**Hand-over after visit: rescue and fire service contractor**

The customer looks after flood and forest-fire districts and builds and mends most of its own field equipment. It wants an unmanned single-rotor helicopter to carry rescue packs and sensors to places that crews can't reach. It needs 40 a year.

What they need:

- **Payload:** 5 kg. Their packs are 110 mm square and up to 350 mm tall. They hang from four M4 screws on a 100 mm square and draw up to 2 A at 7.4 V. A fitted pack must stay clear of the ground.
- **Mass:** under 25 kg at take-off with full energy store and payload. Their pilots' permits end there.
- **Endurance:** three hours in the air with the payload, most of it hovering.
- **Sites:** take-off at full mass from up to 1,000 m above sea level.
- **Launch:** from a truck bed between side racks 2.5 m apart.
- **Transport:** in a vehicle bay 2.4 m long, 0.6 m wide and 0.9 m high, with the blades left on. Two straps with 12 mm hooks hold it from the front, each pulling 200 N forward.
- **Landing:** a level landing at 3 g and full mass on firm, flat ground must leave it fit to fly.
- **Loss of power:** if propulsion stops in flight, it must still steer and come down under control.
- **Control:** it flies by itself, but a pilot can take over by radio at any time. A person on the ground can stop the propulsion from outside, and so can the pilot by radio.
- **Weather and night:** rain, smoke and ash are normal. It needs a light for landing in the dark.
- **Upkeep:** their own mechanics do it. They want to change a blade, and to reach plugs and fuses, with hand tools and without disturbing the rotor drive.

# The design

## What 25 kg and three hours demand

I size everything at 25 kg, a thrust of 245 N. A 2.1 m rotor has a disc of 3.46 m², so the air goes down at √(245 / (2 × 1.225 × 3.46)) = 5.4 m/s. That takes 1.15 × 245 × 5.4 = 1.5 kW, and blade drag adds about 1.1 kW.

Batteries lose at once: 2.6 kW for three hours is 7.8 kWh, or about 40 kg of cells at 0.2 kWh/kg. I choose a water-cooled 60 cm³ two-stroke of 4.5 kW with injection and a starter-generator.

A 1.6 m rotor would raise the 1.5 kW to 2.0 kW. A 2.4 m rotor would lower it to 1.3 kW, but leave 50 mm to each side rack. At 2.1 m there are 200 mm.

At 1,400 rpm the tips run at 154 m/s and hovering takes 2,640 W / 146.6 rad/s = 18 N m. The engine gives 3 N m continuously, so the rotor gets 3 × 8 × 0.88 = 21 N m, and 27 N m at peak.

## From 11,200 to 1,400 rpm between two plates

The reduction is 8 to 1. A single belt stage from 24 teeth would need a 192-tooth pulley 306 mm across, wider than the whole body. I split it: a 20 mm toothed belt takes 24 to 48 teeth, then a 20-tooth pinion drives an 80-tooth gear. That gear is 102.5 mm across and fits between side plates 114 mm apart.

The belt's peak pull is 3.8 N m / 19.1 mm = 199 N. The engine slides in slots to tension it, together with its clutch housing and the bridge for the upper drum bearing. Gear and pinions are case-hardened 16MnCr5 in a closed oil case.

A roller freewheel sits in the large pulley. It is rated at 12.2 N m against a peak of 7.6. The tail is driven from the main gear, on the rotor's side of the freewheel, so a dead engine leaves both rotors turning.

## A tail drive without bevel gears

The tail shaft lies 1,406 mm behind the mast, so its rotor clears the main blades by 150 mm. An 8 mm steel drive shaft would have to turn at 6,590 rpm, or 110 Hz. It stays below its first bending resonance only in spans under 0.38 m, which means three bearings along the way and two bevel pairs.

A 9 mm belt with a quarter turn needs none of these. Its loop is 24.5 × 9 mm, 26.1 mm across the corners, and passes the boom's 28 mm bore. At 1 N m it pulls 90 N. Drawing the tail case back with 140 N puts 70 N in each run, so the slack run keeps 25 N.

The boom is a 30 × 1 mm aluminium tube in two saddles. Two struts cut its free length from 1,141 to 706 mm.

## 5.4 kN on every blade

A blade with its fittings weighs about 0.47 kg, centred 0.535 m out: 0.47 × 146.6² × 0.535 = 5.4 kN. With its grip that is 5.8 kN, on a thrust bearing good for 14 kN static. An M6 screw in the spindle's end carries it at 5,800 / 20.1 = 289 MPa, so it is class 12.9. Its preload and its fatigue from start to start have yet to be worked out. The blade hangs on the plain shank of an M8 bolt.

Solid wood would put the blade's balance behind the quarter chord and invite flutter. The spruce is therefore hollowed behind the spar, closed with thin plywood, and weighted with brass in the nose. Balance comes to about 24.8% of the chord, painted and with fittings. That is only 0.16 mm ahead of the quarter chord, which uneven wood can use up, so each blade must be balanced across its chord and its weights corrected.

## Holding pitch

Three servos at 120° carry the swashplate. The spinning blade pulls toward flat pitch with about 0.9 N m at 21°, or 26 N at the 35 mm arm. If both blades' pull fell on one servo, it would hold 52 N × 25 mm = 1.3 N m, against 1.75 rated and 3.5 peak. Turning the grips against their seals takes an estimated 0.1 N m each, which raises that to 1.4 N m.

The tail's pitch slider needs about 20 N. Through the 20:15 bellcrank and a 15 mm horn that is 0.4 N m of 0.75. Its pushrod could see 100 N at servo stall. Unguided over 1.18 m it would buckle at 14 N, so five guides keep each free length under 240 mm. A fifth servo works the throttle.

## Frame and landing gear

Two laser-cut 7075 plates, 2 mm thick, carry everything; milled 6061 pieces tie them together. The mast runs in two bearings 90 mm apart, kept in line by a spigoted tower.

Four splayed 16 × 2 mm legs stand on two skids, welded in 6061. The loaded machine balances 27 mm behind the middle of the gear, so at 3 g each rear leg takes 203 N. If the skids slide freely, it bends by 203 × 118 mm = 23.9 N m beside the brace's weld, or 87 MPa where the welded tube bears about 110. The payload face lies 427 mm above the ground.

## Heat, fuel and wires

The muffler stands to port behind a roofed heat shield. Battery and engine leads keep to starboard, and the port tank's hose crosses behind the electronics. Two radiators with four fans fill the nose. Tanks of 3.4 litres stand on each side of the mast, so the balance hardly shifts as they empty.

A 200 W generator floats a 7.4 V, 5.6 Ah battery. Each servo has its own fuse, and none is common to the flight controls. A multiplexer falls back from the autopilot to the pilot.

## Making forty a year

Forty sets don't repay dies. Plates are laser-cut and housings milled. Formers and the battery box are printed in PA12, which lets the formers follow the curved skin. The body is formed from ASA sheet in halves, so every side has draft toward its own flank. The tanks are rotomoulded, 80 a year from one mould.

## Building and mending it

Gear case, engine and saddles go between the plates first, then the landing gear. Boom and tail belt follow while the top is open, then deck, swashplate and head. The electronics tray rises through the belly on its payload rails, held by four M4 screws. Tanks, shell and blades come last.

## Against the brief

- **Payload and pack:** met. Four M4 on 100 mm, 77 mm under a 350 mm pack, and a 2.5 A supply.
- **Under 25 kg:** to be tested on the scales. I budgeted 13.0 kg empty, but the pieces add up to about 14.3. With 5.0 kg of petrol and the payload that is 24.3 kg, which leaves 0.7 kg for coolant, gear oil and wiring. If these weigh more, the tanks must shrink: three hours need about 4.1 kg of petrol.
- **Three hours:** to be tested. 3.0 kW at 0.45 kg/kWh burns 1.35 kg/h, which gives about 3.7 hours.
- **1,000 m:** to be tested. By calculation 19 N m remain, or 24 at peak, and 18 are needed. The generator's full 200 W would take 1.2 N m more, the whole continuous reserve, so a stronger engine is needed if the measured net torque falls short. At 3,000 m about 16 remain, so it can't hold a hover there fully loaded.
- **Racks:** met, 2.1 m.
- **Vehicle bay:** met. With blades swung back it is 2.10 × 0.46 × 0.78 m.
- **Straps:** the hooks fit, as the rings open 18 mm, but their strength isn't shown. The bending of the 4 mm wire and its welds at 200 N must be worked out before release. The rings are not meant for sideways pulls.
- **3 g landing:** met. The rear legs reach their limit at about 3.8 g. The gear is one weldment, so a bent leg means workshop repair.
- **Loss of power:** to be tested. The supply rail draws 25 A at most, which leaves 13 minutes of battery.
- **Control:** pilot takeover and the stops by radio, from pilot and ground crew, are met. The stop switch below the shell lies under the rotor's disc, so by hand it is safe only at idle, with the rotor standing. The ground crew therefore has a hand-held radio stop of its own, which cuts the ignition from outside the disc. Its receiver and antenna add 22 g to the tray. It obeys only a coded command, so a lost signal leaves the engine running, and the crew tries it before each take-off. It must be tested against tripping in flight. Flying by itself is to be tested.
- **Rain, smoke and ash:** to be tested. The gear case and the radial ball bearings are sealed and the battery has a lid. The thrust bearings in the blade grips are of the open kind, so an O-ring round each spindle washer closes the grip over them. The shell's side vents face forward, so rain and ash can blow in. The fans draw in more through the nose, and the hole round the mast is open above the control board. The board therefore gets a waterproof coating, and its plugs are packed with grease. Ash may choke the radiators, so engine and muffler temperatures have to be measured in it.
- **Light:** not shown yet. The twin searchlight on the front brace is drawn shining level ahead, so it must be turned down on its clamp and tried in the dark.
- **Upkeep:** met. One bolt frees a blade, and with the shell off the tray comes down without touching the drive.

Three more points stay open. The empty machine balances 11 mm behind the mast, which cyclic pitch must trim. The tray's mounts put its first modes at an estimated 32 to 34 Hz, between once and twice rotor speed (23 and 47 Hz), with little room to move. That about doubles the shake at once per turn, so it must be measured with the rotor running, and the mounts changed if the tray strikes. The blades must be whirl-tested before any flight.

design.py (build123d, millimetres) builds the pieces and their assembly, and ends with product, the parts list, where each made piece names the folder of its shop programs. Its other words: bodies: what moves as one, the first standing still; joins: how the copies of a body hold; joints: a tree, each at 0 in the pose drawn; stops: copies that meet at the end of a range; loops: pins that close a linkage; couples: gears, screws, belts and cables; cables: drawn only; order: each copy with the way it comes from, and how far; show: about six seconds of the product at work; yearly: how many are made in a year; spec: the ratings, loads, sizes and flows of such a product; drives: what moves each axis; tools: tool points with their payload; balances: it walks, flies, swims or balances. Part 1 of 5:

FILE: design.py
"""Unmanned single-rotor rescue helicopter. The mast stands at x = y = 0, the nose points to -y, port is +x."""

import math
from bisect import bisect
from functools import cache
from itertools import pairwise

from build123d import *


X, Y, Z = Vector(1, 0, 0), Vector(0, 1, 0), Vector(0, 0, 1)
SIDES = (1, -1)  # port, starboard

# ---------------------------------------------------------------- main sizes
HUB_Z, ROTOR_R, CHORD, AZIMUTH = 757, 1050, 80, -65  # the rotor turns clockwise seen from above
BOOM_Z, TAIL_Y, TAIL_S, TAIL_R, TAIL_CHORD, TAIL_AZIMUTH = 565, 1405.6, 78, 205, 30, 34  # s: outward along the tail shaft
PITCH_RANGE, TAIL_PITCH_RANGE, CYCLIC, THROTTLE_RANGE = (-12, 21), (-15, 25), 8, (-40, 40)
FOLD, TAIL_FOLD = 110, 108  # the blades swing until they meet the throats of their forks
RPM, ENGINE_NM, ENGINE_PEAK_NM, TO_ROTOR = 1400, 3, 3.8, 0.88  # belts, gears and tail take the rest
SERVO_NM, FAST_SERVO_NM = 3.5, 1.5

# ---------------------------------------------------------------- landing gear
TUBE_D, TUBE_WALL, LEG_WALL, BRACE_D, BRACE_WALL, BRACE_Z = 16, 1.5, 2, 10, 1, 347
GEAR_Y, TRACK, FOOT_BASE = -21, 440, 538
LEG_TOP_X, LEG_TOP_BASE = 75, 322
SKID_Y, SKID_TOE, SKID_TOE_ANGLE, SKID_BEND_R = (-322, 284), 36, 18, 64
RING_WIRE, RING_R, RING_LEG, RING_UP = 4, 11, 9, 48
RAIL_Z, RAIL_W, RAIL_H, RAIL_WALL, RAIL_L = 425, 30, 15, 1.5, 360
RAIL_BOLT_Y, SLEEVE_D = (-166, 124), 9
LAMP_D, LAMP_REACH, LAMP_UP, LAMP_SCREW_Z = 28, 47, 6, 8.5

# ---------------------------------------------------------------- frame
FRAME_X, PLATE_T = 57, 2  # half the room between the side plates
PAYLOAD_SQUARE, PAYLOAD_RAIL_W, PAYLOAD_RAIL_T, PAYLOAD_BOLT_Y = 100, 20, 10, 59.5
BAR, BAR_HOLE_X = 10, 40
TRAY_T, TRAY_W, TRAY_Y, TRAY_NOTCH, ISOLATOR_AT, ISOLATOR_H = 2, 104, (-110, 198), (10, 16), (30, 55), 10
BOARD_SIZE, BOARD_HOLES, BOARD_T, STANDOFF_L = (98, 104), (90, 96), 1.6, 8
PLUGS = {
    "battery": (30, -45), "generator": (11, -45), "servo 1": (-5, -46), "throttle servo": (-18, -46), "starter": (-31, -46), "engine": (-43, -30), "payload": (-43, -12), "satellite": (-43, 8), "tail servo": (-43, 28),
    "pump": (43, -24), "fans": (43, -9), "searchlight": (43, 6), "beacon": (43, 20), "rotor speed": (43, 33), "servo 2": (33, 46), "receiver": (18, 46), "gyro": (2, 46), "autopilot": (-15, 46), "servo 3": (-32, 46), "stop receiver": (-24, 34),
}  # on the control board
GNSS_AT, WHIPS_AT = (235, 594), ((28, 188), (-24, 188), (2, 188))
NOSE_UNIT_Y, NOSE_UNIT_Z, NOSE_UNIT_PITCH = -385, 492, 40  # pump and engine controller
HEADER_Z, HEADER_PITCH = 597, 22
CHIN_PROFILE = [(-414, 470), (-370, 381), (-338, 392), (-311, 425), (-311, 470)]
CHIN_WALL, CHIN_RIB_X, CHIN_SCREW_Y, CHIN_SCREW_Z = 2, 17, (-394, -322), 461
CHIN_TOP, CHIN_SLOT_W, CHIN_SLOT_Y, CHIN_SLOT_PITCH = CHIN_PROFILE[0][1], 5, (-369, -322), 26
LID_SCREW_Y, LID_NOTCH = (-405, -317), (-30, 5, 16)  # the notch for the leads: x, width, depth
BATTERY, BATTERY_AT, SHELF_T, STRAP = (72, 38, 38), (0, -356, 429), 3, (20, 1.5)
SWITCHES = {"ignition": (6, (13, 8, 10)), "power": (12, (28, 16, 14))}  # bush, body
IGNITION_AT, POWER_X = (-360, 404), -41  # below the shell, on the side away from the exhaust
OUTLET_AT = (-43, -85)
HOLDERS, HOLDER_REACH, HOLDER_BORE = ((-129, 492), (-274, 516), (79, 500)), 13, 11  # cable holders on each side plate

# ---------------------------------------------------------------- fuel and exhaust
TANK_X, TANK_Z, TANK_L, TANK_R, TANK_WALL = (67, 134), (443, 650), 348, 8, 2
TANK_SECTION = [(TANK_X[0], TANK_Z[0]), (115, TANK_Z[0]), (TANK_X[1], 494), (TANK_X[1], 588), (88, TANK_Z[1]), (TANK_X[0], TANK_Z[1])]
TANK_END_X, TANK_TAPER, TANK_END_Z, TANK_SLOPE = 111, 80, 620, 56  # toward both ends it narrows and drops
TANK_TUBE, TANK_BUNG, FEED_X, VENT_Z, PAD_T = 12, 16, 100, 631, 12  # the pads are squeezed by a third
BUNG_BORE, NIPPLE_AT = 3, (14, 7.5)
COCK_AT, COCK_PITCH = (-290, 462), 22
MUFFLER_X, TAILPIPE_X, TAILPIPE_L = (63, 93), 72, 86
SHIELD_T, SHIELD_X, SHIELD_Y, SHIELD_Z, SHIELD_TAB, SHIELD_SCREW_Z, ROOF_X, ROOF_Z = 1, 103, (-305, -200), (444, 502), 13, 478, 61, 511

# ---------------------------------------------------------------- cooling
FAN, FAN_T, FAN_HOLES, FAN_X, GUARD_T = 70, 15, 61.5, 36, 1.2
RADIATOR, RADIATOR_AT, RADIATOR_SLOPE, RADIATOR_STEP, RADIATOR_BARS = (160, 72, 25), (-398, 534), 21, 92, 62

# ---------------------------------------------------------------- transmission
MODULE, GEAR_TEETH, LAY_TEETH, TAIL_TEETH, BACKLASH = 1.25, 80, 20, 17, 0.06
LAY_Y, TAIL_DRIVE_Y = -MODULE * (GEAR_TEETH + LAY_TEETH) / 2, MODULE * (GEAR_TEETH + TAIL_TEETH) / 2
BELT_PITCH, BELT_BACK, BELT_CORD, GROOVE_D, GROOVE_DEPTH, GROOVE_FLARE, TOOTH_TIP_R = 5, 1.7, 0.57, 3.2, 2.16, 6, 0.45  # HTD 5M
ENGINE_PULLEY, LAY_PULLEY, TAIL_PULLEY = 24, 48, 14
MAIN_BELT_W, TAIL_BELT_W, BELT_CENTRES, BELT_SET, PULLEY_Z, END_WASHER_T = 20, 9, 108.3, 1.5, 547, 2
ENGINE_Y, ENGINE_Z, ENGINE_BOLTS, CLUTCH_D, LINER_T = LAY_Y - BELT_CENTRES, 512, 62, 54, 1
PORT_AT, PORT_X, PORT_BOLTS = (-60, -46), 36, 34  # intake and exhaust faces, from the engine's top face
REDUCTION = GEAR_TEETH / LAY_TEETH * LAY_PULLEY / ENGINE_PULLEY
HOUSING_SCREW_Y, HOUSING_T, HOUSING_BORE, BRIDGE_Z, BRIDGE_T, BRIDGE_SCREW_Y = 28, 8, 63, 572, 8, 7
PILLAR_X, PILLAR_D, PILLAR_PILOT, PILOT_PLAY = 42, 12, (8, 3), 0.04
CASE_Z, CASE_DEPTH, CASE_FLOOR, CASE_R, CASE_LOBE_R, CASE_WALL = 531, 16, 3, 53, 15.5, 3
CASE_PAD_Y, CASE_SCREW_Z, COVER_T, HALL_AT = 30, 518, 3, (31, 0)
COVER_SCREWS = [(sx * 35.5, sy * 46) for sx in SIDES for sy in SIDES] + [(0, LAY_Y - 20.5), (0, TAIL_DRIVE_Y + 20.5)]
CASE_DOWELS = [(51.5, CASE_PAD_Y), (-51.5, -CASE_PAD_Y)]
FLOOR_SEAL, MAST_SEAL, OIL_PLUG, DRAIN_AT, BREATHER_AT = (20, 30, 5), (15, 24, 5), 8, (-44, 0), (-36, 12)
TOWER_W, TOWER_Z, TOWER_BORE, TOWER_SPIGOT, TOWER_SCREWS = 40, 542, 33, (27, 3), 31
MAST_D, MAST_Z, GEAR_Z, GEAR_PIN_Z, MAST_BEARING_Z = 15, 498, 518, 533, 588
PINION_Z, FREEWHEEL_Z, FREEWHEEL = 509, 543, (12, 18, 26)
DECK_Z, DECK_T, DECK_SCREW_Y = 577, 8, (-12, 36)
BEARINGS = {"6002": (15, 32, 9), "6901": (12, 24, 6), "6900": (10, 22, 6), "6800": (10, 19, 5), "6806": (30, 42, 7), "6700": (10, 15, 4), "MR148": (8, 14, 4), "688": (8, 16, 5), "F688": (8, 16, 5)}
BEARING_FLANGE = 1.1  # of the F688

# ---------------------------------------------------------------- swashplate and servos
SWASH_Z, SWASH_TRAVEL, UPPER_BALL_R, LOWER_BALL_R, LOWER_DROP = 658, (-7.5, 12.5), 31, 45, 11
BALL_D, BALL_HALF, ROD_END_L, ROD_END_THREAD = 7, 5, 17, 9
SERVO_Z, SERVO_HORN, SHORT_HORN, SERVO_BALL = 605, 25, 15, 12
SERVO_AZIMUTHS = ((-90, 1), (30, 1), (150, -1))  # and the side on which the case lies
SERVO_HOLES, BRACKET_T, BRACKET_FOOT, BRACKET_SIDE = (48, 10), 8, 22, (44, -15.5)
GUIDE_Y, GUIDE_PIVOT_Z, GUIDE_BALL_R = 75, 590, 41  # the scissor that keeps the lower ring from turning
SERVO_LIFT, TAIL_SERVO_RANGE = (-21, 35), (-13, 22)
THROTTLE_Z, THROTTLE_SERVO_Y, THROTTLE_X, TAIL_SERVO_Y = 500, -292, -69, 205

# ---------------------------------------------------------------- rotor head
HUB_W, HUB_HALF, HUB_TOP, HUB_STEM, HUB_BOLT_DROP, MAST_TOP_DROP = 24, 23.5, 13, 39, 20, 9
SPINDLE_D, DAMPER_CORD, DAMPER_BORE, DAMPER_PROUD = 10, 3, 15, 0.5
GRIP_U, GRIP_NECK, GRIP_PAD, GRIP_D, GRIP_FLATS, GRIP_WEB, GRIP_THROAT, GRIP_END, BOLT_U = 26, (32, 24), 14.5, 38, 34, 5, 68, 104, 92  # u: outward from the shaft
THRUST, SHIM_T = (10, 24, 9), 0.5  # 51100: 14 kN static, against 5.8 kN of blade and grip
BLADE_BOLT, TAIL_BOLT = (8, 45), (5, 30)  # their plain shanks reach through both tines
PITCH_R, PITCH_ARM_T, PITCH_ARM_SCREWS = 35, 8, (36, 44)
DRIVER_DROP, DRIVER_L, LINK_T, BUSH_D, BUSH_PLAY, BUSH_FLANGE = 29, 36, 4, 5, 0.2, 2
BLADE_THICKNESS, BLADE_TRAILING, BLADE_NOSE, ROOT_R, ROOT_T, ROOT_FLAT, CHEEK_T, CHEEK_L, ROOT_BUSH_D = 0.14, 1.0, 22, 16, 8, 104, 2, 100, 12
BLADE_SHOULDER = (30, 60, 150)  # where the neck ends, and where leading and trailing edge reach full chord
CHEEK_SCREWS, ROOT_SPACER, BLADE_SHIM_T = (36, 60, 84), (24, 5.5), 1  # the shims are picked to fill the fork
WEIGHT, WEIGHTS, WEIGHT_PITCH, WEIGHT_END, WEIGHT_BEHIND, GLUE = (55, 10, 4), 13, 62, 926, 10, 0.1  # nose weights: their end from the bolt, their middle from the leading edge
PLY_T, PLY_X, PLY_BEHIND, PLY_LAP, PLY_R, PLY_PLAY = 0.6, (150, 946), (23, 73), 4, 1, 0.25  # blade skins: their ends from the bolt, their edges from the leading edge
BAYS, BAY_RIB, BAY_STRINGER, BAY_R = 4, 8, 4, 6.5  # two rows of empty bays between the skins

# ---------------------------------------------------------------- boom and tail
BOOM_D, BOOM_WALL, BOOM_START, SADDLE_Y, SADDLE_T, SADDLE_DEPTH, SADDLE_SCREW_Z, CAP_SCREW_X = 30, 1, 85, (105, 265), 12, 20, (-5.5, -14.5), 19.5
FORMER_Y, FORMER_T, FORMER_HUB, FORMER_GAP, FAIRING_SCREW_Z, FAIRING_HOLE = (382, 850, 1266), 3, 12, 0.05, 558, 4
ROD_GUIDE_Y, ROD_GUIDE_BORE = (616, 1058), 7.5
STRUT_D, STRUT_WALL, STRUT_FOOT, STRUT_COLLAR_Y, STRUT_DROP, STRUT_LUG, EYE_FLATS = 10, 1, (228, 500), 700, 20, (24, 14), 10
BOOM_PIN, TAIL_BELT_SET, TAIL_PIN_Y = 3.1, 2, -48  # the tail case slides this far each way to tension its belt
TAIL_CASE_X, TAIL_CASE_Y, TAIL_CASE_Z, TAIL_POCKET_X, BOOM_SOCKET = 18, (-58, 24), (-19, 23), 14.2, 22  # from the tail shaft
TAIL_SHAFT_D, TAIL_FLANGE_D, TAIL_HUB_D = 8, 28, 16
TAIL_STACK = 14.2  # half of pulley and flanges: each bearing's flange stands 0.1 off the case
TAIL_GRIP_U, TAIL_GRIP_W, TAIL_GRIP_FLATS, TAIL_GRIP_R, TAIL_WEB, TAIL_THROAT, TAIL_GRIP_END, TAIL_BOLT_U = 8, 20, 22, 7, 4, 28, 50, 43
TAIL_THRUST = (8, 16, 5)  # F8-16M: 3.4 kN static, against 1.6 kN of blade and grip
TAIL_PITCH_R, TAIL_LUG_T, TAIL_LINK_L = 18, 5, 21
TAIL_THICKNESS, TAIL_NOSE, TAIL_ROOT_R, TAIL_ROOT_T, TAIL_ROOT_FLAT, TAIL_SHOULDER = 0.12, 10.5, 9.5, 3.5, 14, (12, 22, 45)
RING_S, RING_BALL_R, CRANK_ARMS, CRANK_BRACKET_W = 39, 16, (20, 15), 9  # the turning links pass outboard of crank and bracket at full pitch
FIN_T, FIN_DEPTH, FIN_Z, FIN_HOLE, FIN_PITCH, FIN_HOLES, FIN_SCREWS = 1, 44, (302, 555), 17, 26, 9, ((-11, -14), (13, -14))
BEACON_Z = 14

# ---------------------------------------------------------------- features that recur
PITCHES = {3: 0.5, 4: 0.7, 5: 0.8, 6: 1.0, 8: 1.25}
PRESS = 0.01  # how much smaller than its bearing a seat is bored; up to three times that where the fit itself carries load
CLEAR = {3: 3.4, 4: 4.5, 5: 5.5, 6: 6.6}


def at(point, z=Z, x=None):
    return Plane(point, x_dir=x, z_dir=z).location


def spot(place, *point):
    return (place * Pos(*point)).position


def heading(place, way):
    return spot(place, way) - place.position


def hole(d, depth, way, *points):
    """Drills from each point along way."""
    with Locations(*(at(p, way) for p in points)):
        Cylinder(d / 2, depth, align=(Align.CENTER, Align.CENTER, Align.MIN), mode=Mode.SUBTRACT)


def tapped(d, depth, way, *points):
    """A blind coarse thread, with its core drilled three pitches deeper."""
    hole(d, depth, way, *points)
    hole(d - PITCHES[d], depth + 3 * PITCHES[d], way, *points)


def seat(d, depth, way, *points):
    """A fitting bore with a lead-in."""
    hole(d, depth, way, *points)
    with Locations(*(at(p, way) for p in points)):
        Cone(d / 2 + 0.4, d / 2, 0.4, align=(Align.CENTER, Align.CENTER, Align.MIN), mode=Mode.SUBTRACT)


def stepped(steps, edge, inside=False):
    """Points (r, z) along steps (diameter, length) from z = 0, with the outer edges chamfered."""
    points, z, way = [], 0, 1 if inside else -1
    for k, (d, length) in enumerate(steps):
        low, high = (min(edge, way * (steps[j][0] - d) / 4) if 0 <= j < len(steps) else edge for j in (k - 1, k + 1))
        points += [(d / 2 + way * low, z), (d / 2, z + low)] if low > 0 else [(d / 2, z)]
        z += length
        points += [(d / 2, z - high), (d / 2 + way * high, z)] if high > 0 else [(d / 2, z)]
    return points


def length_of(steps):
    return sum(length for _, length in steps)


def profile(outer, inner=None, edge=0.3):
    """Half section of a round piece about Z; inner is one diameter, or steps."""
    inner = [(inner, length_of(outer))] if isinstance(inner, (int, float)) else inner
    bore = stepped(inner, edge, True) if inner else [(0, 0), (0, length_of(outer))]
    with BuildSketch(Plane.XZ) as section:
        Polygon(*stepped(outer, edge), *bore[::-1], align=None)
    return section.sketch


def turned(outer, inner=None, edge=0.3):
    with BuildPart() as piece:
        revolve(profile(outer, inner, edge), Axis.Z)
    return piece.part


def plate(points, radius=0, plane=Plane.XY):
    """An outline with rounded corners."""
    area = sum(a[0] * b[1] - a[1] * b[0] for a, b in pairwise([*points, points[0]]))
    with BuildSketch(plane) as outline:
        Polygon(*(points if area > 0 else points[::-1]), align=None)
        if radius:
            fillet(outline.vertices(), radius)
    return outline.sketch


def corners(sketch):
    """The vertices at which an outline turns sharply."""
    ways = lambda v: [e.tangent_at(v.center()) for e in sketch.edges() if any((v.center() - w.center()).length < 1e-5 for w in e.vertices())]
    return [v for v in sketch.vertices() if len(t := ways(v)) == 2 and abs(t[0].dot(t[1])) < 0.999]


def both(half):
    """An outline from its half on +x."""
    return [*half, *((-x, y) for x, y in half[::-1] if x)]


def gear_outline(teeth, plane):
    """Involute teeth of 20 degrees; a tooth lies on +x."""
    r, angle = MODULE * teeth / 2, math.radians(20)
    base, tip, root = r * math.cos(angle), r + MODULE, r - 1.25 * MODULE
    involute = lambda a: math.tan(a) - a
    half = lambda q: (math.pi * MODULE / 2 - BACKLASH) / (2 * r) + involute(angle) - involute(math.acos(min(base / q, 1)))
    low = max(base, root + 0.3 * MODULE)
    flank = [(q, half(q)) for q in (low, (low + r) / 2, r, (r + tip) / 2, tip)]
    foot, step = half(low) + 0.22 * MODULE / root, 2 * math.pi / teeth
    polar = lambda q, a: Vector(q * math.cos(a), q * math.sin(a))
    edges = []
    for mid in (k * step for k in range(teeth)):
        edges += [Edge.make_spline([polar(q, mid + s * a) for q, a in flank]) for s in SIDES]
        edges += [Edge.make_tangent_arc(polar(low, mid + s * half(low)), -polar(1, mid + s * half(low)), polar(root, mid + s * foot)) for s in SIDES]
        edges += [Edge.make_line(polar(tip, mid - half(tip)), polar(tip, mid + half(tip))), Edge.make_line(polar(root, mid + foot), polar(root, mid + step - foot))]
    return plane * Face(Wire(edges))


def pulley_d(teeth):
    return round(teeth * BELT_PITCH / math.pi - 2 * BELT_CORD, 2)


def groove_r(teeth):
    return pulley_d(teeth) / 2 - GROOVE_DEPTH + GROOVE_D / 2


def toothed(teeth):
    """A pulley's outline: round-bottomed grooves that flare out to rounded tips; a groove lies on +x."""
    r, rim, flare = GROOVE_D / 2, pulley_d(teeth) / 2, math.radians(GROOVE_FLARE)
    foot = Vector(-r * math.sin(flare), r * math.cos(flare))
    mouth = foot + Vector(math.cos(flare), math.sin(flare)) * r
    with BuildSketch() as groove:
        with BuildLine():
            ThreePointArc(foot, (-r, 0), (foot.X, -foot.Y))
            Polyline((foot.X, -foot.Y), (mouth.X, -mouth.Y), mouth, foot)
        make_face()
    with BuildSketch() as outline:
        Circle(rim)
        with PolarLocations(groove_r(teeth), teeth):
            add(groove.sketch, mode=Mode.SUBTRACT)
        fillet([v for v in outline.vertices() if abs(v.center().length - rim) < 1e-4], TOOTH_TIP_R)
    return outline.sketch


# ---------------------------------------------------------------- standard parts
def socket(across, z, depth):
    with BuildSketch(Plane.XY.offset(z)) as key:
        RegularPolygon(across / 2, 6, major_radius=False)
    extrude(key.sketch, -depth, mode=Mode.SUBTRACT)


@cache
def cap_screw(d, length):
    r, key = {3: (2.75, 2.5), 4: (3.5, 3), 5: (4.25, 4), 6: (5, 5), 8: (6.5, 6)}[d]
    with BuildPart() as screw:
        revolve(plate([(0, -length), (0.38 * d, -length), (d / 2, 0.12 * d - length), (d / 2, 0), (r, 0), (r, 0.9 * d), (r - 0.09 * d, d), (0, d)], plane=Plane.XZ), Axis.Z)
        socket(key, d, 0.55 * d)
    return screw.part


@cache
def button_screw(d, length):
    r, key = 0.95 * d, {3: 2, 4: 2.5, 5: 3}[d]
    with BuildPart() as screw:
        revolve(plate([(0, -length), (0.38 * d, -length), (d / 2, 0.12 * d - length), (d / 2, 0), (r, 0), (r, 0.08 * d), (0.85 * r, 0.25 * d), (0.45 * r, 0.55 * d), (0, 0.55 * d)], plane=Plane.XZ), Axis.Z)
        socket(key, 0.55 * d, 0.35 * d)
    return screw.part


@cache
def set_screw(d, length):
    with BuildPart() as screw:
        revolve(plate([(0, -length), (0.38 * d, -length), (d / 2, 0.12 * d - length), (d / 2, 0), (0, 0)], plane=Plane.XZ), Axis.Z)
        socket(d / 2, 0, 1.9)
    return screw.part


@cache
def lock_nut(d):
    across, body, height = {3: (5.5, 2.4, 4), 4: (7, 3.2, 5), 5: (8, 4.7, 6.2), 8: (13, 6.8, 9.2)}[d]
    with BuildPart() as nut:
        with BuildSketch():
            RegularPolygon(across / 2, 6, major_radius=False)
        extrude(amount=body)
        revolve(profile([(0.9 * across, height)]), Axis.Z)
        hole(d, height, Z, (0, 0, 0))
    return nut.part


@cache
def ring(bore, outside, width, edge=0):
    """A washer, shim, seal or sleeve, standing on z = 0."""
    return turned([(outside, width)], bore, edge)


@cache
def dowel(d, length):
    return turned([(d, length)], edge=0.1 * d)


@cache
def stud(d, length):
    with BuildPart() as rod:
        Cylinder(d / 2, length, align=(Align.CENTER, Align.CENTER, Align.MAX))
    return rod.part


@cache
def inner_ring(name):
    d, outside, width = BEARINGS[name]
    return turned([(d + 0.32 * (outside - d), width)], d, 0.15)


@cache
def outer_ring(name):
    d, outside, width = BEARINGS[name]
    return turned([(outside, width - BEARING_FLANGE), (outside + 2, BEARING_FLANGE)] if name[0] == "F" else [(outside, width)], d + 0.32 * (outside - d) + 0.1, 0.2)


@cache
def thrust_race(size):
    """The inboard race of a thrust bearing, with its cage."""
    d, outside, width = size
    return turned([(outside, 0.3 * width), (outside - 1, 0.4 * width)], d + 0.3, 0.1)


@cache
def thrust_washer(size):
    d, outside, width = size
    return turned([(outside - 0.3, 0.3 * width)], d, 0.1)


@cache
def o_ring(bore, cord):
    with BuildPart() as damper:
        Torus((bore + cord) / 2, cord / 2)
    return damper.part


@cache
def clinch_standoff():
    return ring(3, 4.2, STANDOFF_L)


@cache
def clinch_stud(d, length):
    return turned([(d, length)], edge=0)


@cache
def insert():
    with BuildPart() as brass:
        Cylinder(2, 4, align=(Align.CENTER, Align.CENTER, Align.MAX))
        hole(3, 4, -Z, (0, 0, 0))
    return brass.part


# ---------------------------------------------------------------- skin
SKIN, FAIRING_SKIN = 1.5, 1.2
SEAM = 0.15  # each half ends this far from the centre plane
NOSE_Y, NOSE_Z, NOSE_RAKE, END_R = -491, 515, 24, 9
JOINT_Y, TAIL_END = 372, 1442
# Half sections: y; ridge height, its half width, its foot; deck half width, height, step; half width, shoulder, waist; hem half width, height
BODY_ROWS = [
    (-505, 510, 16, 40, 92, 505, 2, 104, 490, 476, 96, 462),
    (-447, 543, 16, 40, 91, 538, 5, 108, 515, 484, 96, 464),
    (-410, 562, 16, 40, 91, 557, 6, 113, 530, 490, 97, 464),
    (-378, 580, 16, 40, 91, 575, 6, 118, 543, 484, 97, 434),
    (-342, 600, 16, 40, 92, 595, 6, 123, 558, 478, 99, 402),
    (-294, 626, 16, 40, 92, 620, 7, 129, 578, 476, 106, 395),
    (-230, 656, 20, 44, 92, 641, 7, 135, 597, 476, 113, 391),
    (-170, 680, 25, 50, 92, 656, 7, 138, 610, 476, 117, 388),
    (-110, 699, 33, 56, 90, 667, 2, 140, 618, 476, 119, 385),
    (-40, 711, 43, 63, 88, 674, 1, 140, 622, 476, 119, 385),
    (30, 716, 45, 65, 86, 676, 1, 140, 620, 478, 118, 388),
    (96, 718, 40, 60, 82, 672, 1, 139, 610, 482, 114, 394),
    (144, 689, 32, 50, 74, 655, 1, 133, 602, 488, 109, 402),
    (200, 685, 30, 46, 66, 648, 1, 123, 598, 500, 103, 412),
    (258, 684, 28, 43, 59, 646, 1, 107, 596, 515, 92, 423),
    (326, 682, 24, 38, 50, 644, 1, 84, 596, 530, 66, 457),
    (370, 651, 18, 31, 44, 639, 1, 72, 596, 540, 52, 475),
    (400, 644, 15, 27, 39, 634, 1, 66, 595, 546, 46, 483),
    (480, 636, 12, 22, 32, 628, 1, 54, 592, 554, 35, 501),
    (600, 625, 10, 18, 27, 618, 1, 44, 588, 559, 28, 519),
    (645, 622, 10, 17, 26, 615, 1, 42, 587, 560, 27, 523),
    (690, 619, 10, 17, 34, 611, 1, 42, 600, 561, 26, 526),
    (750, 615, 9, 16, 23, 609, 1, 38, 584, 562, 24, 530),
    (950, 604, 8, 14, 21, 599, 1, 35, 580, 562, 22, 535),
    (1150, 596, 8, 14, 21, 592, 1, 33, 578, 561, 21, 536),
    (1270, 595, 8, 14, 21, 591, 1, 32, 578, 560, 22, 536),
    (1370, 599, 8, 14, 21, 595, 1, 32, 581, 556, 25, 537),
    (1465, 597, 8, 14, 21, 593, 1, 28, 581, 558, 24, 543),
]
CORNER_EASE = (12, 12, 5, 5, 45, 50, 16)
# Side vents: y where the ramp starts, y of the slot's middle, bottom, top, depth, forward lean of the top
VENTS = [(-345, -270, 446, 534, 13, 8), (-232, -205, 434, 510, 10, 4), (-156, -130, 424, 478, 10, 2), (176, 200, 452, 534, 7, 10), (226, 248, 488, 552, 7, 8)]
VENT_FLANK, VENT_BLEND = 1.2, 1.5  # how steeply a vent's top and bottom rise, and how softly they start
SCOOP_AT, SCOOP_R, SCOOP_TOP = (158, 4, 613), 38, (84, 690)  # shoulder scoop: a cone about an upright axis
VENT_SLOT_W = (13, 10, 10, 12, 12)
LEG_NOTCHES, NOTCH_W = [(-192, 410), (150, 420)], 24
WINDOW_X, WINDOW_Y = 85, (-447, -294)
MAST_HOLE_R = 45
BELLY_OPENING = [(80, -422), (82, -345), (98, -230), (102, 30), (90, 170), (66, 240), (40, 275)]  # half of it
POST_Y, POST_Z, GROMMET_HOLE, GROMMET_LIP = 70, 545, 10, (15, 2)
DIMPLE_AT, DIMPLE_D = (126, -40, RAIL_Z + RAIL_H / 2), 17  # the flat floor of the dimple round the lower shell screw
GROMMETS_AT = [(POST_Y, POST_Z), (-POST_Y, POST_Z), DIMPLE_AT[1:]]
RIDGE_LATCH_Y, LATCH_SIZE, LATCH_SCREW_X, LATCH_CROWN = (-470, -274, -66), (27, 9), 8.5, 5
REAR_LATCH_Y, KEEL_LATCH_Y, RIM_Y, RIM_T, RIM_SCREW_Y = 127, (-462, 310), 356, 1.5, 362
FILLER_AT, FILLER_HOLE = (-78, -195), 20


def row_at(y):
    """The half section at y, on curves through the rows that never overshoot them."""
    k = min(max(bisect([r[0] for r in BODY_ROWS], y) - 1, 0), len(BODY_ROWS) - 2)
    rate = lambda i: [(v - u) / (BODY_ROWS[i + 1][0] - BODY_ROWS[i][0]) for u, v in zip(BODY_ROWS[i], BODY_ROWS[i + 1])]
    slope = lambda i: [2 * p * q / (p + q) if p * q > 0 else 0 for p, q in zip(rate(max(i - 1, 0)), rate(min(i, len(BODY_ROWS) - 2)))]
    a, b = BODY_ROWS[k : k + 2]
    h = b[0] - a[0]
    t = (y - a[0]) / h
    return [(1 + 2 * t) * (1 - t) ** 2 * u + t * (1 - t) ** 2 * h * p + t * t * (3 - 2 * t) * v + t * t * (t - 1) * h * q for u, v, p, q in zip(a, b, slope(k), slope(k + 1))]


def poles_at(y):
    """Poles of the half section's spline from the ridge down to the keel; every side has draft toward +x."""
    _, top, ridge, foot, deck_x, deck, step, wide, shoulder, waist, hem_x, hem = row_at(y)
    crown = min(3, (top - deck) / 4)
    xz = [(0, top), (ridge, top - crown), (foot, deck + 1.7 * crown), (deck_x, deck), (deck_x + 4, deck - step - 1), (wide - 1, 0.7 * shoulder + 0.3 * deck), (wide, waist), (hem_x, hem), (0, hem - 0.05 * hem_x)]
    edge = END_R - math.sqrt(END_R**2 - max(END_R - 0.6 - min(y - NOSE_Y, TAIL_END - y), 0) ** 2)  # nose and tail are rounded off
    middle = (top + hem) / 2
    c = [Vector(x * (1 - edge / wide), 0, middle + (z - middle) * (1 - edge / (top - middle))) for x, z in xz]
    toward = lambda p, q, ease: p + (q - p) * min(ease / (q - p).length, 0.4)
    poles = [c[0] - (c[1] - c[0]) * (6 / c[1].X)]
    for before, corner, after, ease in zip(c, c[1:], c[2:], CORNER_EASE):
        poles += [toward(corner, before, ease), corner, toward(corner, after, ease)]
    return poles + [c[-1] - (c[-2] - c[-1]) * (6 / c[-2].X)]


def raked(p, y):
    """Puts a pole at y; toward the ends the sections lean as the nose and tail faces do."""
    nose, tail = ((1 + math.cos(math.pi * min(max(d, 0) / 100, 1))) / 2 for d in (y - NOSE_Y, TAIL_END - y))
    return Vector(p.X, y + nose * ((NOSE_Z - p.Z) * math.tan(math.radians(NOSE_RAKE)) + 0.05 * p.X) - tail * 0.08 * p.X, p.Z)


def half_section(y, wall):
    """The poles at y, moved in by wall square to the surface."""
    poles, before, after = poles_at(y), poles_at(y - 0.3), poles_at(y + 0.3)
    out = []
    for k, p in enumerate(poles):
        near = poles[max(k - 1, 0) : k + 2]
        ways = [(b - a).normalized() for a, b in zip(near, near[1:])]
        along = sum(ways, Vector()).normalized()
        inward = Vector(along.Z, 0, -along.X)
        normal = (raked(p + along, y) - raked(p, y)).cross(raked(after[k], y + 0.3) - raked(before[k], y - 0.3)).normalized()
        q = p + inward * (wall / abs(normal.dot(raked(p + inward, y) - raked(p, y))) / along.dot(ways[0]))
        out.append(raked(Vector(q.X if 0 < k < len(poles) - 1 else -6 - wall, 0, q.Z), y))
    return out


def half_body(stations, wall):
    wires = []
    for y in stations:
        poles = half_section(y, wall)
        spans = len(poles) - 3
        wires.append(Wire([Edge.make_bspline(poles, [0] * 3 + list(range(spans + 1)) + [spans] * 3, 3), Edge.make_line(poles[-1], poles[0])]))
    return Solid.make_loft(wires)


def stations(end, far, wall, step):
    """Places for sections: close together round the rounded end, then at even steps."""
    way = math.copysign(1, far - end)
    near = [wall + d for d in (0, 0.8, 2, 3.8, 6.2, 9.5, 14, 20, 28)]
    count = round((abs(far - end) - near[-1]) / step)
    return [end + way * d for d in near + [near[-1] + (abs(far - end) - near[-1]) * (k + 1) / count for k in range(count)]]


@cache
def outline_at(y):
    """The half section as points (x, z) from the ridge down."""
    curve = [complex(p.X, p.Z) for p in poles_at(y)]
    for _ in range(4):
        curve = [p for a, b, c in zip(curve, curve[1:], curve[2:]) for p in ((a + b * 6 + c) / 8, (b + c) / 2)]
    return [(p.real, p.imag) for p in curve]


def on_seam(y, keel=False):
    """A place across the ridge or the keel, as high as the skin under a latch's screws, +z square to it."""
    def skin(v):
        a, b = poles_at(v)[:-3:-1] if keel else poles_at(v)[:2]
        p = raked(a + (b - a) * ((LATCH_SCREW_X - a.X) / (b.X - a.X)), v)
        return Vector(0, p.Y, p.Z)

    return at(skin(y), X.cross(skin(y + 4) - skin(y - 4)) * (-1 if keel else 1), X)


def side_x(y, z):
    """Half width of the skin at a place on its side."""
    return next(xa + (xb - xa) * (za - z) / (za - zb) for (xa, za), (xb, zb) in pairwise(outline_at(y)) if za >= z > zb)


def vent_recess(start, slot, z0, z1, depth, lean, wall):
    """A ramp that sinks into the side and ends at a steep wall, which the slot opens."""
    run = (depth + 7) / VENT_FLANK + 2
    count = round((z1 - z0 + 2 * run) / 2.5)
    levels = [z0 + 4 - run + (z1 - z0 - 8 + 2 * run) * k / count for k in range(count + 1)]
    foot, ramp = slot - depth / 2 - 1, depth / (slot - depth / 2 - start)
    line = [(start - 3 / ramp, 3), (start, 0), (foot - 5, 5 * ramp - depth), (foot, -depth), (foot + 3, 3 - depth), (foot + depth, 0), (foot + depth + 5, 5)]
    wires = []
    for z in levels:
        above, below = (math.exp(past / VENT_BLEND) for past in (z - z1 + 3, z0 + 3 - z))
        rise, flank = VENT_FLANK * VENT_BLEND * math.log(1 + above + below), VENT_FLANK * (above - below) / (1 + above + below)
        shift = lean * (0.5 - (z - z0) / (z1 - z0))
        poles = []
        for k, (y, out) in enumerate(line):
            (ya, xa), (yb, xb) = line[max(k - 1, 0)], line[min(k + 1, len(line) - 1)]
            taper, tilt = (side_x(y + 2, z) - side_x(y - 2, z)) / 4, side_x(y, z + 0.5) - side_x(y, z - 0.5)
            x = side_x(y, z) + taper * shift
            poles.append(Vector(x + out + rise - wall * math.hypot(1, (xb - xa) / (yb - ya) + taper, tilt + flank), y + shift, z))
        outside = [poles[-1], Vector(175, poles[-1].Y, z), Vector(175, poles[0].Y, z), poles[0]]
        wires.append(Wire([Edge.make_bspline(poles, [0, 0, 0, 1, 2, 3, 4, 5, 5, 5], 2), *(Edge.make_line(p, q) for p, q in zip(outside, outside[1:]))]))
    return Solid.make_loft(wires)


def shoulder_scoop(wall):
    x, y, z = SCOOP_AT
    with BuildPart() as scoop:
        with BuildSketch(Plane.XZ) as side:
            Polygon((0, z - 12), (SCOOP_R, z), SCOOP_TOP, (0, SCOOP_TOP[1]), align=None)
            fillet([v for v in side.sketch_local.vertices() if abs(v.X - SCOOP_R) < 0.1], 9)
            if wall:
                offset(amount=wall, kind=Kind.INTERSECTION)
                split(bisect_by=Plane.YZ)
        revolve(axis=Axis.Z)
    return Pos(x, y, 0) * scoop.part


def dimple(wall):
    x, y, z = DIMPLE_AT
    r = DIMPLE_D / 2 + wall * math.tan(math.pi / 8)
    with BuildPart() as recess:
        with Locations(at((x - wall, y, z), X)):
            Cone(r, r + 12, 12, align=(Align.CENTER, Align.CENTER, Align.MIN))
    return recess.part


@cache
def body_form(wall):
    """The port half of the body as one solid, wall inside the skin."""
    form = half_body(stations(NOSE_Y, JOINT_Y + 12 + wall, wall, 11), wall)
    for recess in (shoulder_scoop(wall), dimple(wall), *(vent_recess(*v, wall) for v in VENTS)):
        form = form.cut(recess).solids().sort_by(SortBy.VOLUME)[-1]
    return form


@cache
def fairing_form(wall):
    return half_body(stations(TAIL_END, JOINT_Y - 12 - wall, wall, 20), wall)


# ---------------------------------------------------------------- bought units
def block(x, y, z, radius=0, mode=Mode.ADD):
    """A box between limits, with its upright edges rounded."""
    extrude(plate([(x[0], y[0]), (x[1], y[0]), (x[1], y[1]), (x[0], y[1])], radius, Plane.XY.offset(z[0])), z[1] - z[0], dir=Z, mode=mode)


def boss(d, length, way, *points):
    with Locations(*(at(p, way) for p in points)):
        Cylinder(d / 2, length, align=(Align.CENTER, Align.CENTER, Align.MIN))


def square(size, z=0):
    return [(sx * size / 2, sy * size / 2, z) for sx in SIDES for sy in SIDES]


def rod_end():
    with BuildPart() as end:
        Cylinder(5, 3)
        with Locations(at((4.6, 0, 0), X)):
            Cone(1.4, 2.75, 2, align=(Align.CENTER, Align.CENTER, Align.MIN))
        boss(5.5, ROD_END_L - 6.6, X, (6.6, 0, 0))
        Sphere(BALL_D / 2 + 0.03, mode=Mode.SUBTRACT)
        hole(3, ROD_END_THREAD + 1, -X, (ROD_END_L, 0, 0))
    return end.part


def rod_end_ball():
    with BuildPart() as ball:
        Sphere(BALL_D / 2)
        Cylinder(2.1, 2 * BALL_HALF)
        hole(3.1, 2 * BALL_HALF, Z, (0, 0, -BALL_HALF))
    return ball.part


def ball_stud():
    with BuildPart() as ball:
        Sphere(2.48)
        boss(2.6, 3, -Z, (0, 0, 0))
        boss(5, 0.7, -Z, (0, 0, -2.8))
        boss(3, 3.5, -Z, (0, 0, -3.5))
    return ball.part


def swash_ball():
    """Inner ring of a spherical plain bearing GE15C."""
    with BuildPart() as ball:
        Sphere(11)
        Box(30, 30, 12, mode=Mode.INTERSECT)
        hole(MAST_D, 12, Z, (0, 0, -6))
    return ball.part


def swash_socket():
    with BuildPart() as race:
        Cylinder(13, 9)
        Sphere(11.03, mode=Mode.SUBTRACT)
    return race.part


def servo_screws():
    return [(10 + sx * SERVO_HOLES[0] / 2, sy * SERVO_HOLES[1] / 2, -7.5) for sx in SIDES for sy in SIDES]


def servo():
    """Standard 40 x 20 case; the output is at the origin, along +z."""
    with BuildPart() as case:
        block((-10, 30), (-10, 10), (-38, 0), 2.5)
        block((-17.5, 37.5), (-9, 9), (-10, -7.5), 2)
        hole(3.4, 2.5, -Z, *servo_screws())
        hole(6.05, 8, -Z, (0, 0, 0))
    return case.part


def servo_horn():
    with BuildPart() as output:
        with BuildSketch(Plane.XY.offset(2)):
            Circle(6)
            SlotCenterPoint((SERVO_HORN / 2, 0), (SERVO_HORN, 0), 8)
        extrude(amount=5)
        boss(6, 10, Z, (0, 0, -8))
        hole(3, 5, Z, (SERVO_HORN, 0, 2), (SHORT_HORN, 0, 2))
    return output.part


def port_bolts(x):
    return [(x, PORT_AT[0] + s * PORT_BOLTS / 2, PORT_AT[1]) for s in SIDES]


# In the engine's frame, +z outward. The plug leans up, so that its cap and a socket pass over the chin box
SPARK_PLUG = at((0, -110, PORT_AT[1] + 4), (-Y).rotate(Axis.X, -40))
CRANK_SENSOR, WATER_SENSOR = at((-43, 0, -72), -X), at((-19, -122, PORT_AT[1] + 16), -Y)


def engine():
    """The origin lies in its top face on the crank's axis; the cylinder points to -y."""
    y, z = PORT_AT
    with BuildPart() as case:
        block((-38, 38), (-38, 38), (-8, 0), 7)
        boss(70, 76, -Z, (0, 0, -8))
        boss(50, 4, -Z, (0, 0, -84))
        boss(68, 32, -Z, (0, 0, -88))  # starter-generator
        with PolarLocations(22, 8), Locations((0, 0, -120)):
            Cylinder(5, 6, mode=Mode.SUBTRACT)
        boss(60, 86, -Y, (0, -18, z))  # water jacket
        boss(65, 12, -Y, (0, -104, z))
        boss(HOUSING_BORE - PILOT_PLAY, 2, Z, (0, 0, 0))  # register
        boss(15, 34, heading(SPARK_PLUG, Z), SPARK_PLUG.position)  # spark plug and cap
        for sensor in (CRANK_SENSOR, WATER_SENSOR):
            boss(9, 10, heading(sensor, -Z), sensor.position)
        boss(8, 12, Z, (0, -92, z + 28))  # water out
        boss(8, 12, -Z, (0, -92, z - 28))  # water in
        block((-PORT_X, PORT_X), (y - 23, y + 23), (z - 13, z + 13))
        for s in SIDES:
            hole(18, 12, -s * X, (s * PORT_X, y, z))
            hole(5, 12, -s * X, *port_bolts(s * PORT_X))
        hole(5, 8, -Z, *square(ENGINE_BOLTS))
        hole(15.05, 102, -Z, (0, 0, 2))
    return case.part


def crankshaft():
    with BuildPart() as crank:
        boss(15, 104, Z, (0, 0, -100))
        boss(10, 7.8, Z, (0, 0, 4))
        block((0, 6.2), (-1.5, 1.5), (4.5, 11.5))  # parallel key 3 x 3
        hole(5, 10, -Z, (0, 0, 11.8))
    return crank.part


def clutch():
    """Hub and two shoes, drawn thrown out against the drum's liner; at idle their springs draw them in."""
    with BuildPart() as shoes:
        with BuildSketch():
            Circle(CLUTCH_D / 2)
            Circle(17, mode=Mode.SUBTRACT)
            Rectangle(CLUTCH_D + 2, 5, rotation=25, mode=Mode.SUBTRACT)
            Rectangle(40, 8)
            Circle(10)
        extrude(amount=12)
        hole(10, 12, Z, (0, 0, 0))
        hole(16, 4, Z, (0, 0, 8))
        block((0, 6.4), (-1.5, 1.5), (0, 12), mode=Mode.SUBTRACT)
    return shoes.part


def muffler():
    """In the engine's frame."""
    y, z = PORT_AT
    (x0, x1), outlet = MUFFLER_X, (TAILPIPE_X, y - 2, z - 18)
    side = lambda wall: plate([(y - 68 + wall, z - 24 + wall), (y + 25 - wall, z - 24 + wall), (y + 25 - wall, z + 30 - wall), (y - 68 + wall, z + 30 - wall)], 10 - wall, Plane.YZ.offset(x0 + wall))
    with BuildPart() as can:
        extrude(side(0), x1 - x0)
        block((PORT_X, x0), (y - 23, y + 23), (z - 12, z + 12))
        boss(14, TAILPIPE_L, -Z, outlet)
        extrude(side(1.5), x1 - x0 - 3, mode=Mode.SUBTRACT)
        boss(9, x1 - x0, X, *port_bolts(x0))
        hole(18, x0 + 2 - PORT_X, X, (PORT_X, y, z))
        hole(12, TAILPIPE_L, -Z, outlet)
        hole(5.5, x1 - PORT_X, X, *port_bolts(PORT_X))
    return can.part


def throttle_body():
    """Flange, elbow, throttle barrel and air filter, in the engine's frame."""
    y, z = PORT_AT
    with BuildPart() as body:
        block((-PORT_X - 5, -PORT_X), (y - 23, y + 23), (z - 12, z + 12))
        boss(20, 42, -X, (-PORT_X, y, z))
        boss(18, 56, Z, (THROTTLE_X, y, z))
        block((-92, -61), (y - 22, y + 22), (z + 56, z + 82), 8)
        hole(15, 40, -X, (-PORT_X, y, z))
        hole(15, 70, Z, (THROTTLE_X, y, z))
        hole(4.05, 20, -X, (THROTTLE_X + 10, y, THROTTLE_Z - ENGINE_Z))
        hole(5.5, 5, -X, *port_bolts(-PORT_X))
    return body.part


def throttle_lever():
    """Shaft, butterfly and lever; +z is outward along the shaft."""
    with BuildPart() as lever:
        boss(4, 18.3, Z, (0, 0, -9))
        with Locations(Rot(0, 0, 45)):
            Cylinder(7, 1, rotation=(0, 90, 0))
        with BuildSketch(Plane.XY.offset(9.1)):
            SlotCenterPoint((SHORT_HORN / 2, 0), (SHORT_HORN, 0), 8)
        extrude(amount=5.9)
        hole(3, 5.9, Z, (SHORT_HORN, 0, 9.1))
    return lever.part


def fan_screws(z):
    return [(s * FAN_X + x, y, z) for s in SIDES for x, y, _ in square(FAN_HOLES)]


def radiator_screws():
    return [(sx * BAR_HOLE_X, sy * RADIATOR_BARS / 2, 0) for sx in SIDES for sy in SIDES]


def radiator():
    w, d, t = RADIATOR
    with BuildPart() as core:
        block((-w / 2, w / 2), (-d / 2, d / 2), (0, t), 3)
        for k in range(-4, 5):  # air ways between the tubes
            block((-w / 2 + 12, w / 2 - 12), (6 * k - 2, 6 * k + 2), (0, t), mode=Mode.SUBTRACT)
        boss(8, 10, -Z, *((s * (w / 2 - 6), 0, 0) for s in SIDES))
        hole(3, 7, -Z, *fan_screws(t))
        hole(3, 8, Z, *radiator_screws())
    return core.part


def fan():
    with BuildPart() as unit:
        block((-FAN / 2, FAN / 2), (-FAN / 2, FAN / 2), (0, FAN_T), 4)
        hole(FAN - 3, FAN_T, Z, (0, 0, 0))
        hole(3.4, FAN_T, Z, *square(FAN_HOLES))
        boss(26, FAN_T - 1, Z, (0, 0, 0))
        for turn in (45, 135):  # struts
            Box(FAN - 1, 3, 1.5, rotation=(0, 0, turn), align=(Align.CENTER, Align.CENTER, Align.MIN))
        with PolarLocations(22, 7), Locations((0, 0, 8)):
            Box(21, 15, 1, rotation=(32, 0, 0))
    return unit.part


def fan_guard():
    with BuildPart() as wire:
        with BuildSketch():
            for r in range(33, 4, -4):
                Circle(r + 1.1)
                Circle(r - 1.1, mode=Mode.SUBTRACT)
            for turn in (45, 135):
                Rectangle(FAN_HOLES * math.sqrt(2), 2, rotation=turn)
            with Locations(*square(FAN_HOLES)):
                Circle(3.5)
                Circle(1.7, mode=Mode.SUBTRACT)
        extrude(amount=GUARD_T)
    return wire.part


def wall_unit(size, pitch):
    """A box that is screwed to a side plate through two M3 holes in its back."""
    with BuildPart() as box:
        block((-size[0] / 2, size[0] / 2), (-size[1] / 2, size[1] / 2), (0, size[2]), 3)
        hole(3, 8, Z, *((s * pitch / 2, 0, 0) for s in SIDES))
    return box.part


def pump():
    with BuildPart() as unit:
        add(wall_unit((50, 32, 10), NOSE_UNIT_PITCH))
        boss(30, 30, Z, (0, 0, 10))
        boss(8, 24, X, (0, 0, 20))
        boss(8, 8, Z, (0, 0, 40))
    return unit.part


def header_tank():
    with BuildPart() as tank:
        add(wall_unit((36, 32, 38), HEADER_PITCH))
        hole(12, 14, -Y, (0, 16, -FILLER_AT[0] - FRAME_X - PLATE_T))
    return tank.part


def fuel_cock():
    """Shut-off cock and filter, with a nipple to fill and drain the tanks by."""
    with BuildPart() as cock:
        add(wall_unit((36, 20, 22), COCK_PITCH))
        boss(5, 9, -Y, (9, -10, 13))
        boss(12, 4, -Y, (-7, -10, 13))
        block((-9, -5), (-20, -14), (4, 26))
    return cock.part


def cable_holder():
    with BuildPart() as loop:
        block((-4.5, 4.5), (-4, 4), (0, HOLDER_REACH))
        boss(HOLDER_BORE + 3, 8, Y, (0, -4, HOLDER_REACH))
        hole(HOLDER_BORE, 8, Y, (0, -4, HOLDER_REACH))
        hole(3, 7, Z, (0, 0, 0))
    return loop.part


def battery_strap():
    """It lies round the battery and the shelf under it."""
    width, t = STRAP
    with BuildPart() as strap:
        with BuildSketch(Plane.YZ), Locations((0, (BATTERY[2] - SHELF_T) / 2)):
            RectangleRounded(BATTERY[1] + 2 * t, BATTERY[2] + SHELF_T + 2 * t, t)
            Rectangle(BATTERY[1], BATTERY[2] + SHELF_T, mode=Mode.SUBTRACT)
        extrude(amount=width / 2, both=True)
    return strap.part


def payload_socket():
    """Panel socket 5.5 x 2.1 with an M8 x 1 bush."""
    with BuildPart() as jack:
        boss(10, 2, Z, (0, 0, 0))
        boss(8, 8, -Z, (0, 0, 0))
        boss(6.5, 13, -Z, (0, 0, 0))
        hole(5.5, 11, -Z, (0, 0, 2))
    return jack.part


def filler_cap():
    with BuildPart() as cap:
        revolve(profile([(12, 10), (15, 45), (18, 22)], edge=1), Axis.Z)
    return cap.part


def boxed(w, d, h):
    """An electronic unit that stands on foam tape."""
    with BuildPart() as box:
        block((-w / 2, w / 2), (-d / 2, d / 2), (0, h), 3)
    return box.part


def gnss():
    with BuildPart() as unit:
        block((-46, 46), (-8, 8), (0, 8), 3)
        revolve(profile([(16, 30), (52, 15)], edge=2.5), Axis.Z)
        hole(3, 8, Z, *((s * BAR_HOLE_X, 0, 0) for s in SIDES))
    return unit.part


def whip(length):
    """An antenna on a panel bush; z = 0 is the panel's face."""
    with BuildPart() as antenna, Locations((0, 0, -7)):
        add(turned([(6, 7), (9.5, 12), (5, length - 12)], edge=0.4))
    return antenna.part


def oil_plug(head):
    """z = 0 is its sealing face."""
    with BuildPart() as plug_:
        boss(OIL_PLUG, 7, -Z, (0, 0, 0))
        boss(13, head, Z, (0, 0, 0))
        socket(5, head, 3)
    return plug_.part

def hall_sensor():
    return turned([(5, 4), (8, 7)])


def isolator():
    with BuildPart() as mount:
        boss(12, ISOLATOR_H, Z, (0, 0, 0))
        boss(3, 6, -Z, (0, 0, 0))
        hole(3, 5.5, -Z, (0, 0, ISOLATOR_H))
    return mount.part


def toggle_switch(bush, body):
    w, h, deep = body
    with BuildPart() as switch:
        block((-w / 2, w / 2), (-h / 2, h / 2), (-3 - deep, -3))
        block((1.5 - w / 2, w / 2 - 1.5), (-0.4, 0.4), (-8 - deep, -3 - deep))
        boss(bush, 8, Z, (0, 0, -3))
        boss(bush / 2, bush + 4, Z, (0, 0, 5))
    return switch.part


def panel_nut(d, across, height):
    with BuildPart() as nut:
        with BuildSketch():
            RegularPolygon(across / 2, 6, major_radius=False)
            Circle(d / 2, mode=Mode.SUBTRACT)
        extrude(amount=height)
    return nut.part


def lamp():
    """Twin searchlight; the origin is the middle of the brace that it is clamped to."""
    with BuildPart() as housing:
        for s in SIDES:
            with Locations(at((s * (LAMP_D / 2 - 1), -12, LAMP_UP), -Y)):
                add(turned([(LAMP_D - 4, 8), (LAMP_D, LAMP_REACH - 20)], edge=1))
            hole(LAMP_D - 5, 2.5, Y, (s * (LAMP_D / 2 - 1), -LAMP_REACH, LAMP_UP))
            with Locations((s * (LAMP_D / 2 - 1), 2.5 - LAMP_REACH, LAMP_UP)):
                Sphere(2.2)
        block((-8, 8), (-18, -0.5), (-12, 12))
        hole(BRACE_D, 16, X, (-8, 0, 0))
        hole(3, 9, -Y, *((0, -0.5, s * LAMP_SCREW_Z) for s in SIDES))
    return housing.part


def beacon():
    """The origin is where its M4 stud enters the tail case."""
    with BuildPart() as light:
        with Locations((0, 24, -8)):
            add(turned([(18, 20), (15, 4), (18, 16)], edge=1))
        boss(8, 20, Y, (0, 0, 0))
        boss(4, 11, -Y, (0, 0, 0))
    return light.part


def grommet():
    """Its small lip is pushed through the skin, which then lies captive between the post's rim and the washer."""
    return turned([(GROMMET_HOLE + 1, GROMMET_LIP[1]), (GROMMET_HOLE, SKIN), GROMMET_LIP], 6, 0)


def skid_plug():
    ribs = [(TUBE_D - 2 * TUBE_WALL + 0.6, 1.5), (TUBE_D - 2 * TUBE_WALL - 1, 1)] * 4
    return turned([*ribs, (TUBE_D, 3)], edge=0.4)


def tank_bung():
    """A stopper with an elbow nipple along +x, drawn swollen in the tank's hole by its screw; z = 0 is the tank's outer face."""
    (reach, high), inside = NIPPLE_AT, -4 - TANK_WALL
    with BuildPart() as bung:
        with Locations((0, 0, inside)):
            add(turned([(TANK_BUNG + 2.5, 4), (TANK_BUNG + 1.5, TANK_WALL), (20, 4), (9, high)], edge=0.4))
        boss(5, reach, X, (0, 0, high))
        hole(BUNG_BORE, high + 2 - inside, Z, (0, 0, inside))
        hole(BUNG_BORE, reach, X, (0, 0, high))
    return bung.part


def main_belt():
    """In the lay shaft's frame; its teeth lie in the pulleys' grooves"""
    large, small = pulley_d(LAY_PULLEY) / 2, pulley_d(ENGINE_PULLEY) / 2
    rise = (large - small) / BELT_CENTRES
    with BuildPart() as belt:
        with BuildSketch():
            for grow, mode in ((BELT_BACK, Mode.ADD), (0, Mode.SUBTRACT)):
                ends = [(large + grow, 0), (small + grow, -BELT_CENTRES)]
                for r, y in ends:
                    with Locations((0, y)):
                        Circle(r, mode=mode)
                add(plate(both([(r * math.sqrt(1 - rise**2), y - r * rise) for r, y in ends])), mode=mode)
        extrude(amount=MAIN_BELT_W)
    return belt.part


def tail_belt():
    """From the tail drive's pulley, with a quarter turn, to the tail shaft's; the port run goes to the top."""
    r, span = pulley_d(TAIL_PULLEY) / 2, TAIL_Y - TAIL_DRIVE_Y
    corners_of = lambda a: [(q * math.cos(a) - w * math.sin(a), q * math.sin(a) + w * math.cos(a)) for q, w in ((0, -TAIL_BELT_W / 2), (BELT_BACK, -TAIL_BELT_W / 2), (BELT_BACK, TAIL_BELT_W / 2), (0, TAIL_BELT_W / 2))]
    section = lambda s, t: Face(Wire.make_polygon([(s * (r * (1 - t) + x), span * t, s * (r * t + z)) for x, z in corners_of(t * math.pi / 2)]))
    with BuildPart() as belt:
        revolve(section(1, 0), Axis((0, 0, 0), -Z), 180)
        revolve(section(1, 1), Axis((0, span, 0), -X), 180)
        for s in SIDES:
            loft([section(s, k / 6) for k in range(7)])
    return belt.part


# ---------------------------------------------------------------- shell and fairing
def vent_slots():
    """Outlines (y, z) of the slots in the vents' rear walls."""
    return [[(slot + s * width / 2 - 0.5 + e * lean * (0.5 - 4 / (z1 - z0)), z) for s, e, z in ((-1, 1, z0 + 4), (1, 1, z0 + 4), (1, -1, z1 - 4), (-1, -1, z1 - 4))] for (_, slot, z0, z1, _, lean), width in zip(VENTS, VENT_SLOT_W)]


def leg_notches():
    return [[(y - NOTCH_W / 2, 370), (y + NOTCH_W / 2, 370), (y + NOTCH_W / 2, z + NOTCH_W / 2), (y - NOTCH_W / 2, z + NOTCH_W / 2)] for y, z in LEG_NOTCHES]


LATCHES = [on_seam(y) for y in (*RIDGE_LATCH_Y, REAR_LATCH_Y)] + [on_seam(y, keel=True) for y in KEEL_LATCH_Y]


def fairing_screw(y, side=1):
    """Where the skin is screwed to a former at y, +z square to it"""
    z = FAIRING_SCREW_Z
    return at((side * side_x(y, z), y, z), (side * 4, side_x(y - 2, z) - side_x(y + 2, z), side_x(y, z - 2) - side_x(y, z + 2)))


def shell_holes(side=1):
    """Places of a half's small screws: one in each latch, one in the front former's rim."""
    return [p * Pos(side * LATCH_SCREW_X, 0, 0) for p in LATCHES] + [fairing_screw(RIM_SCREW_Y, side)]


def keep(x, y):
    block(x, y, (300, 800), mode=Mode.INTERSECT)
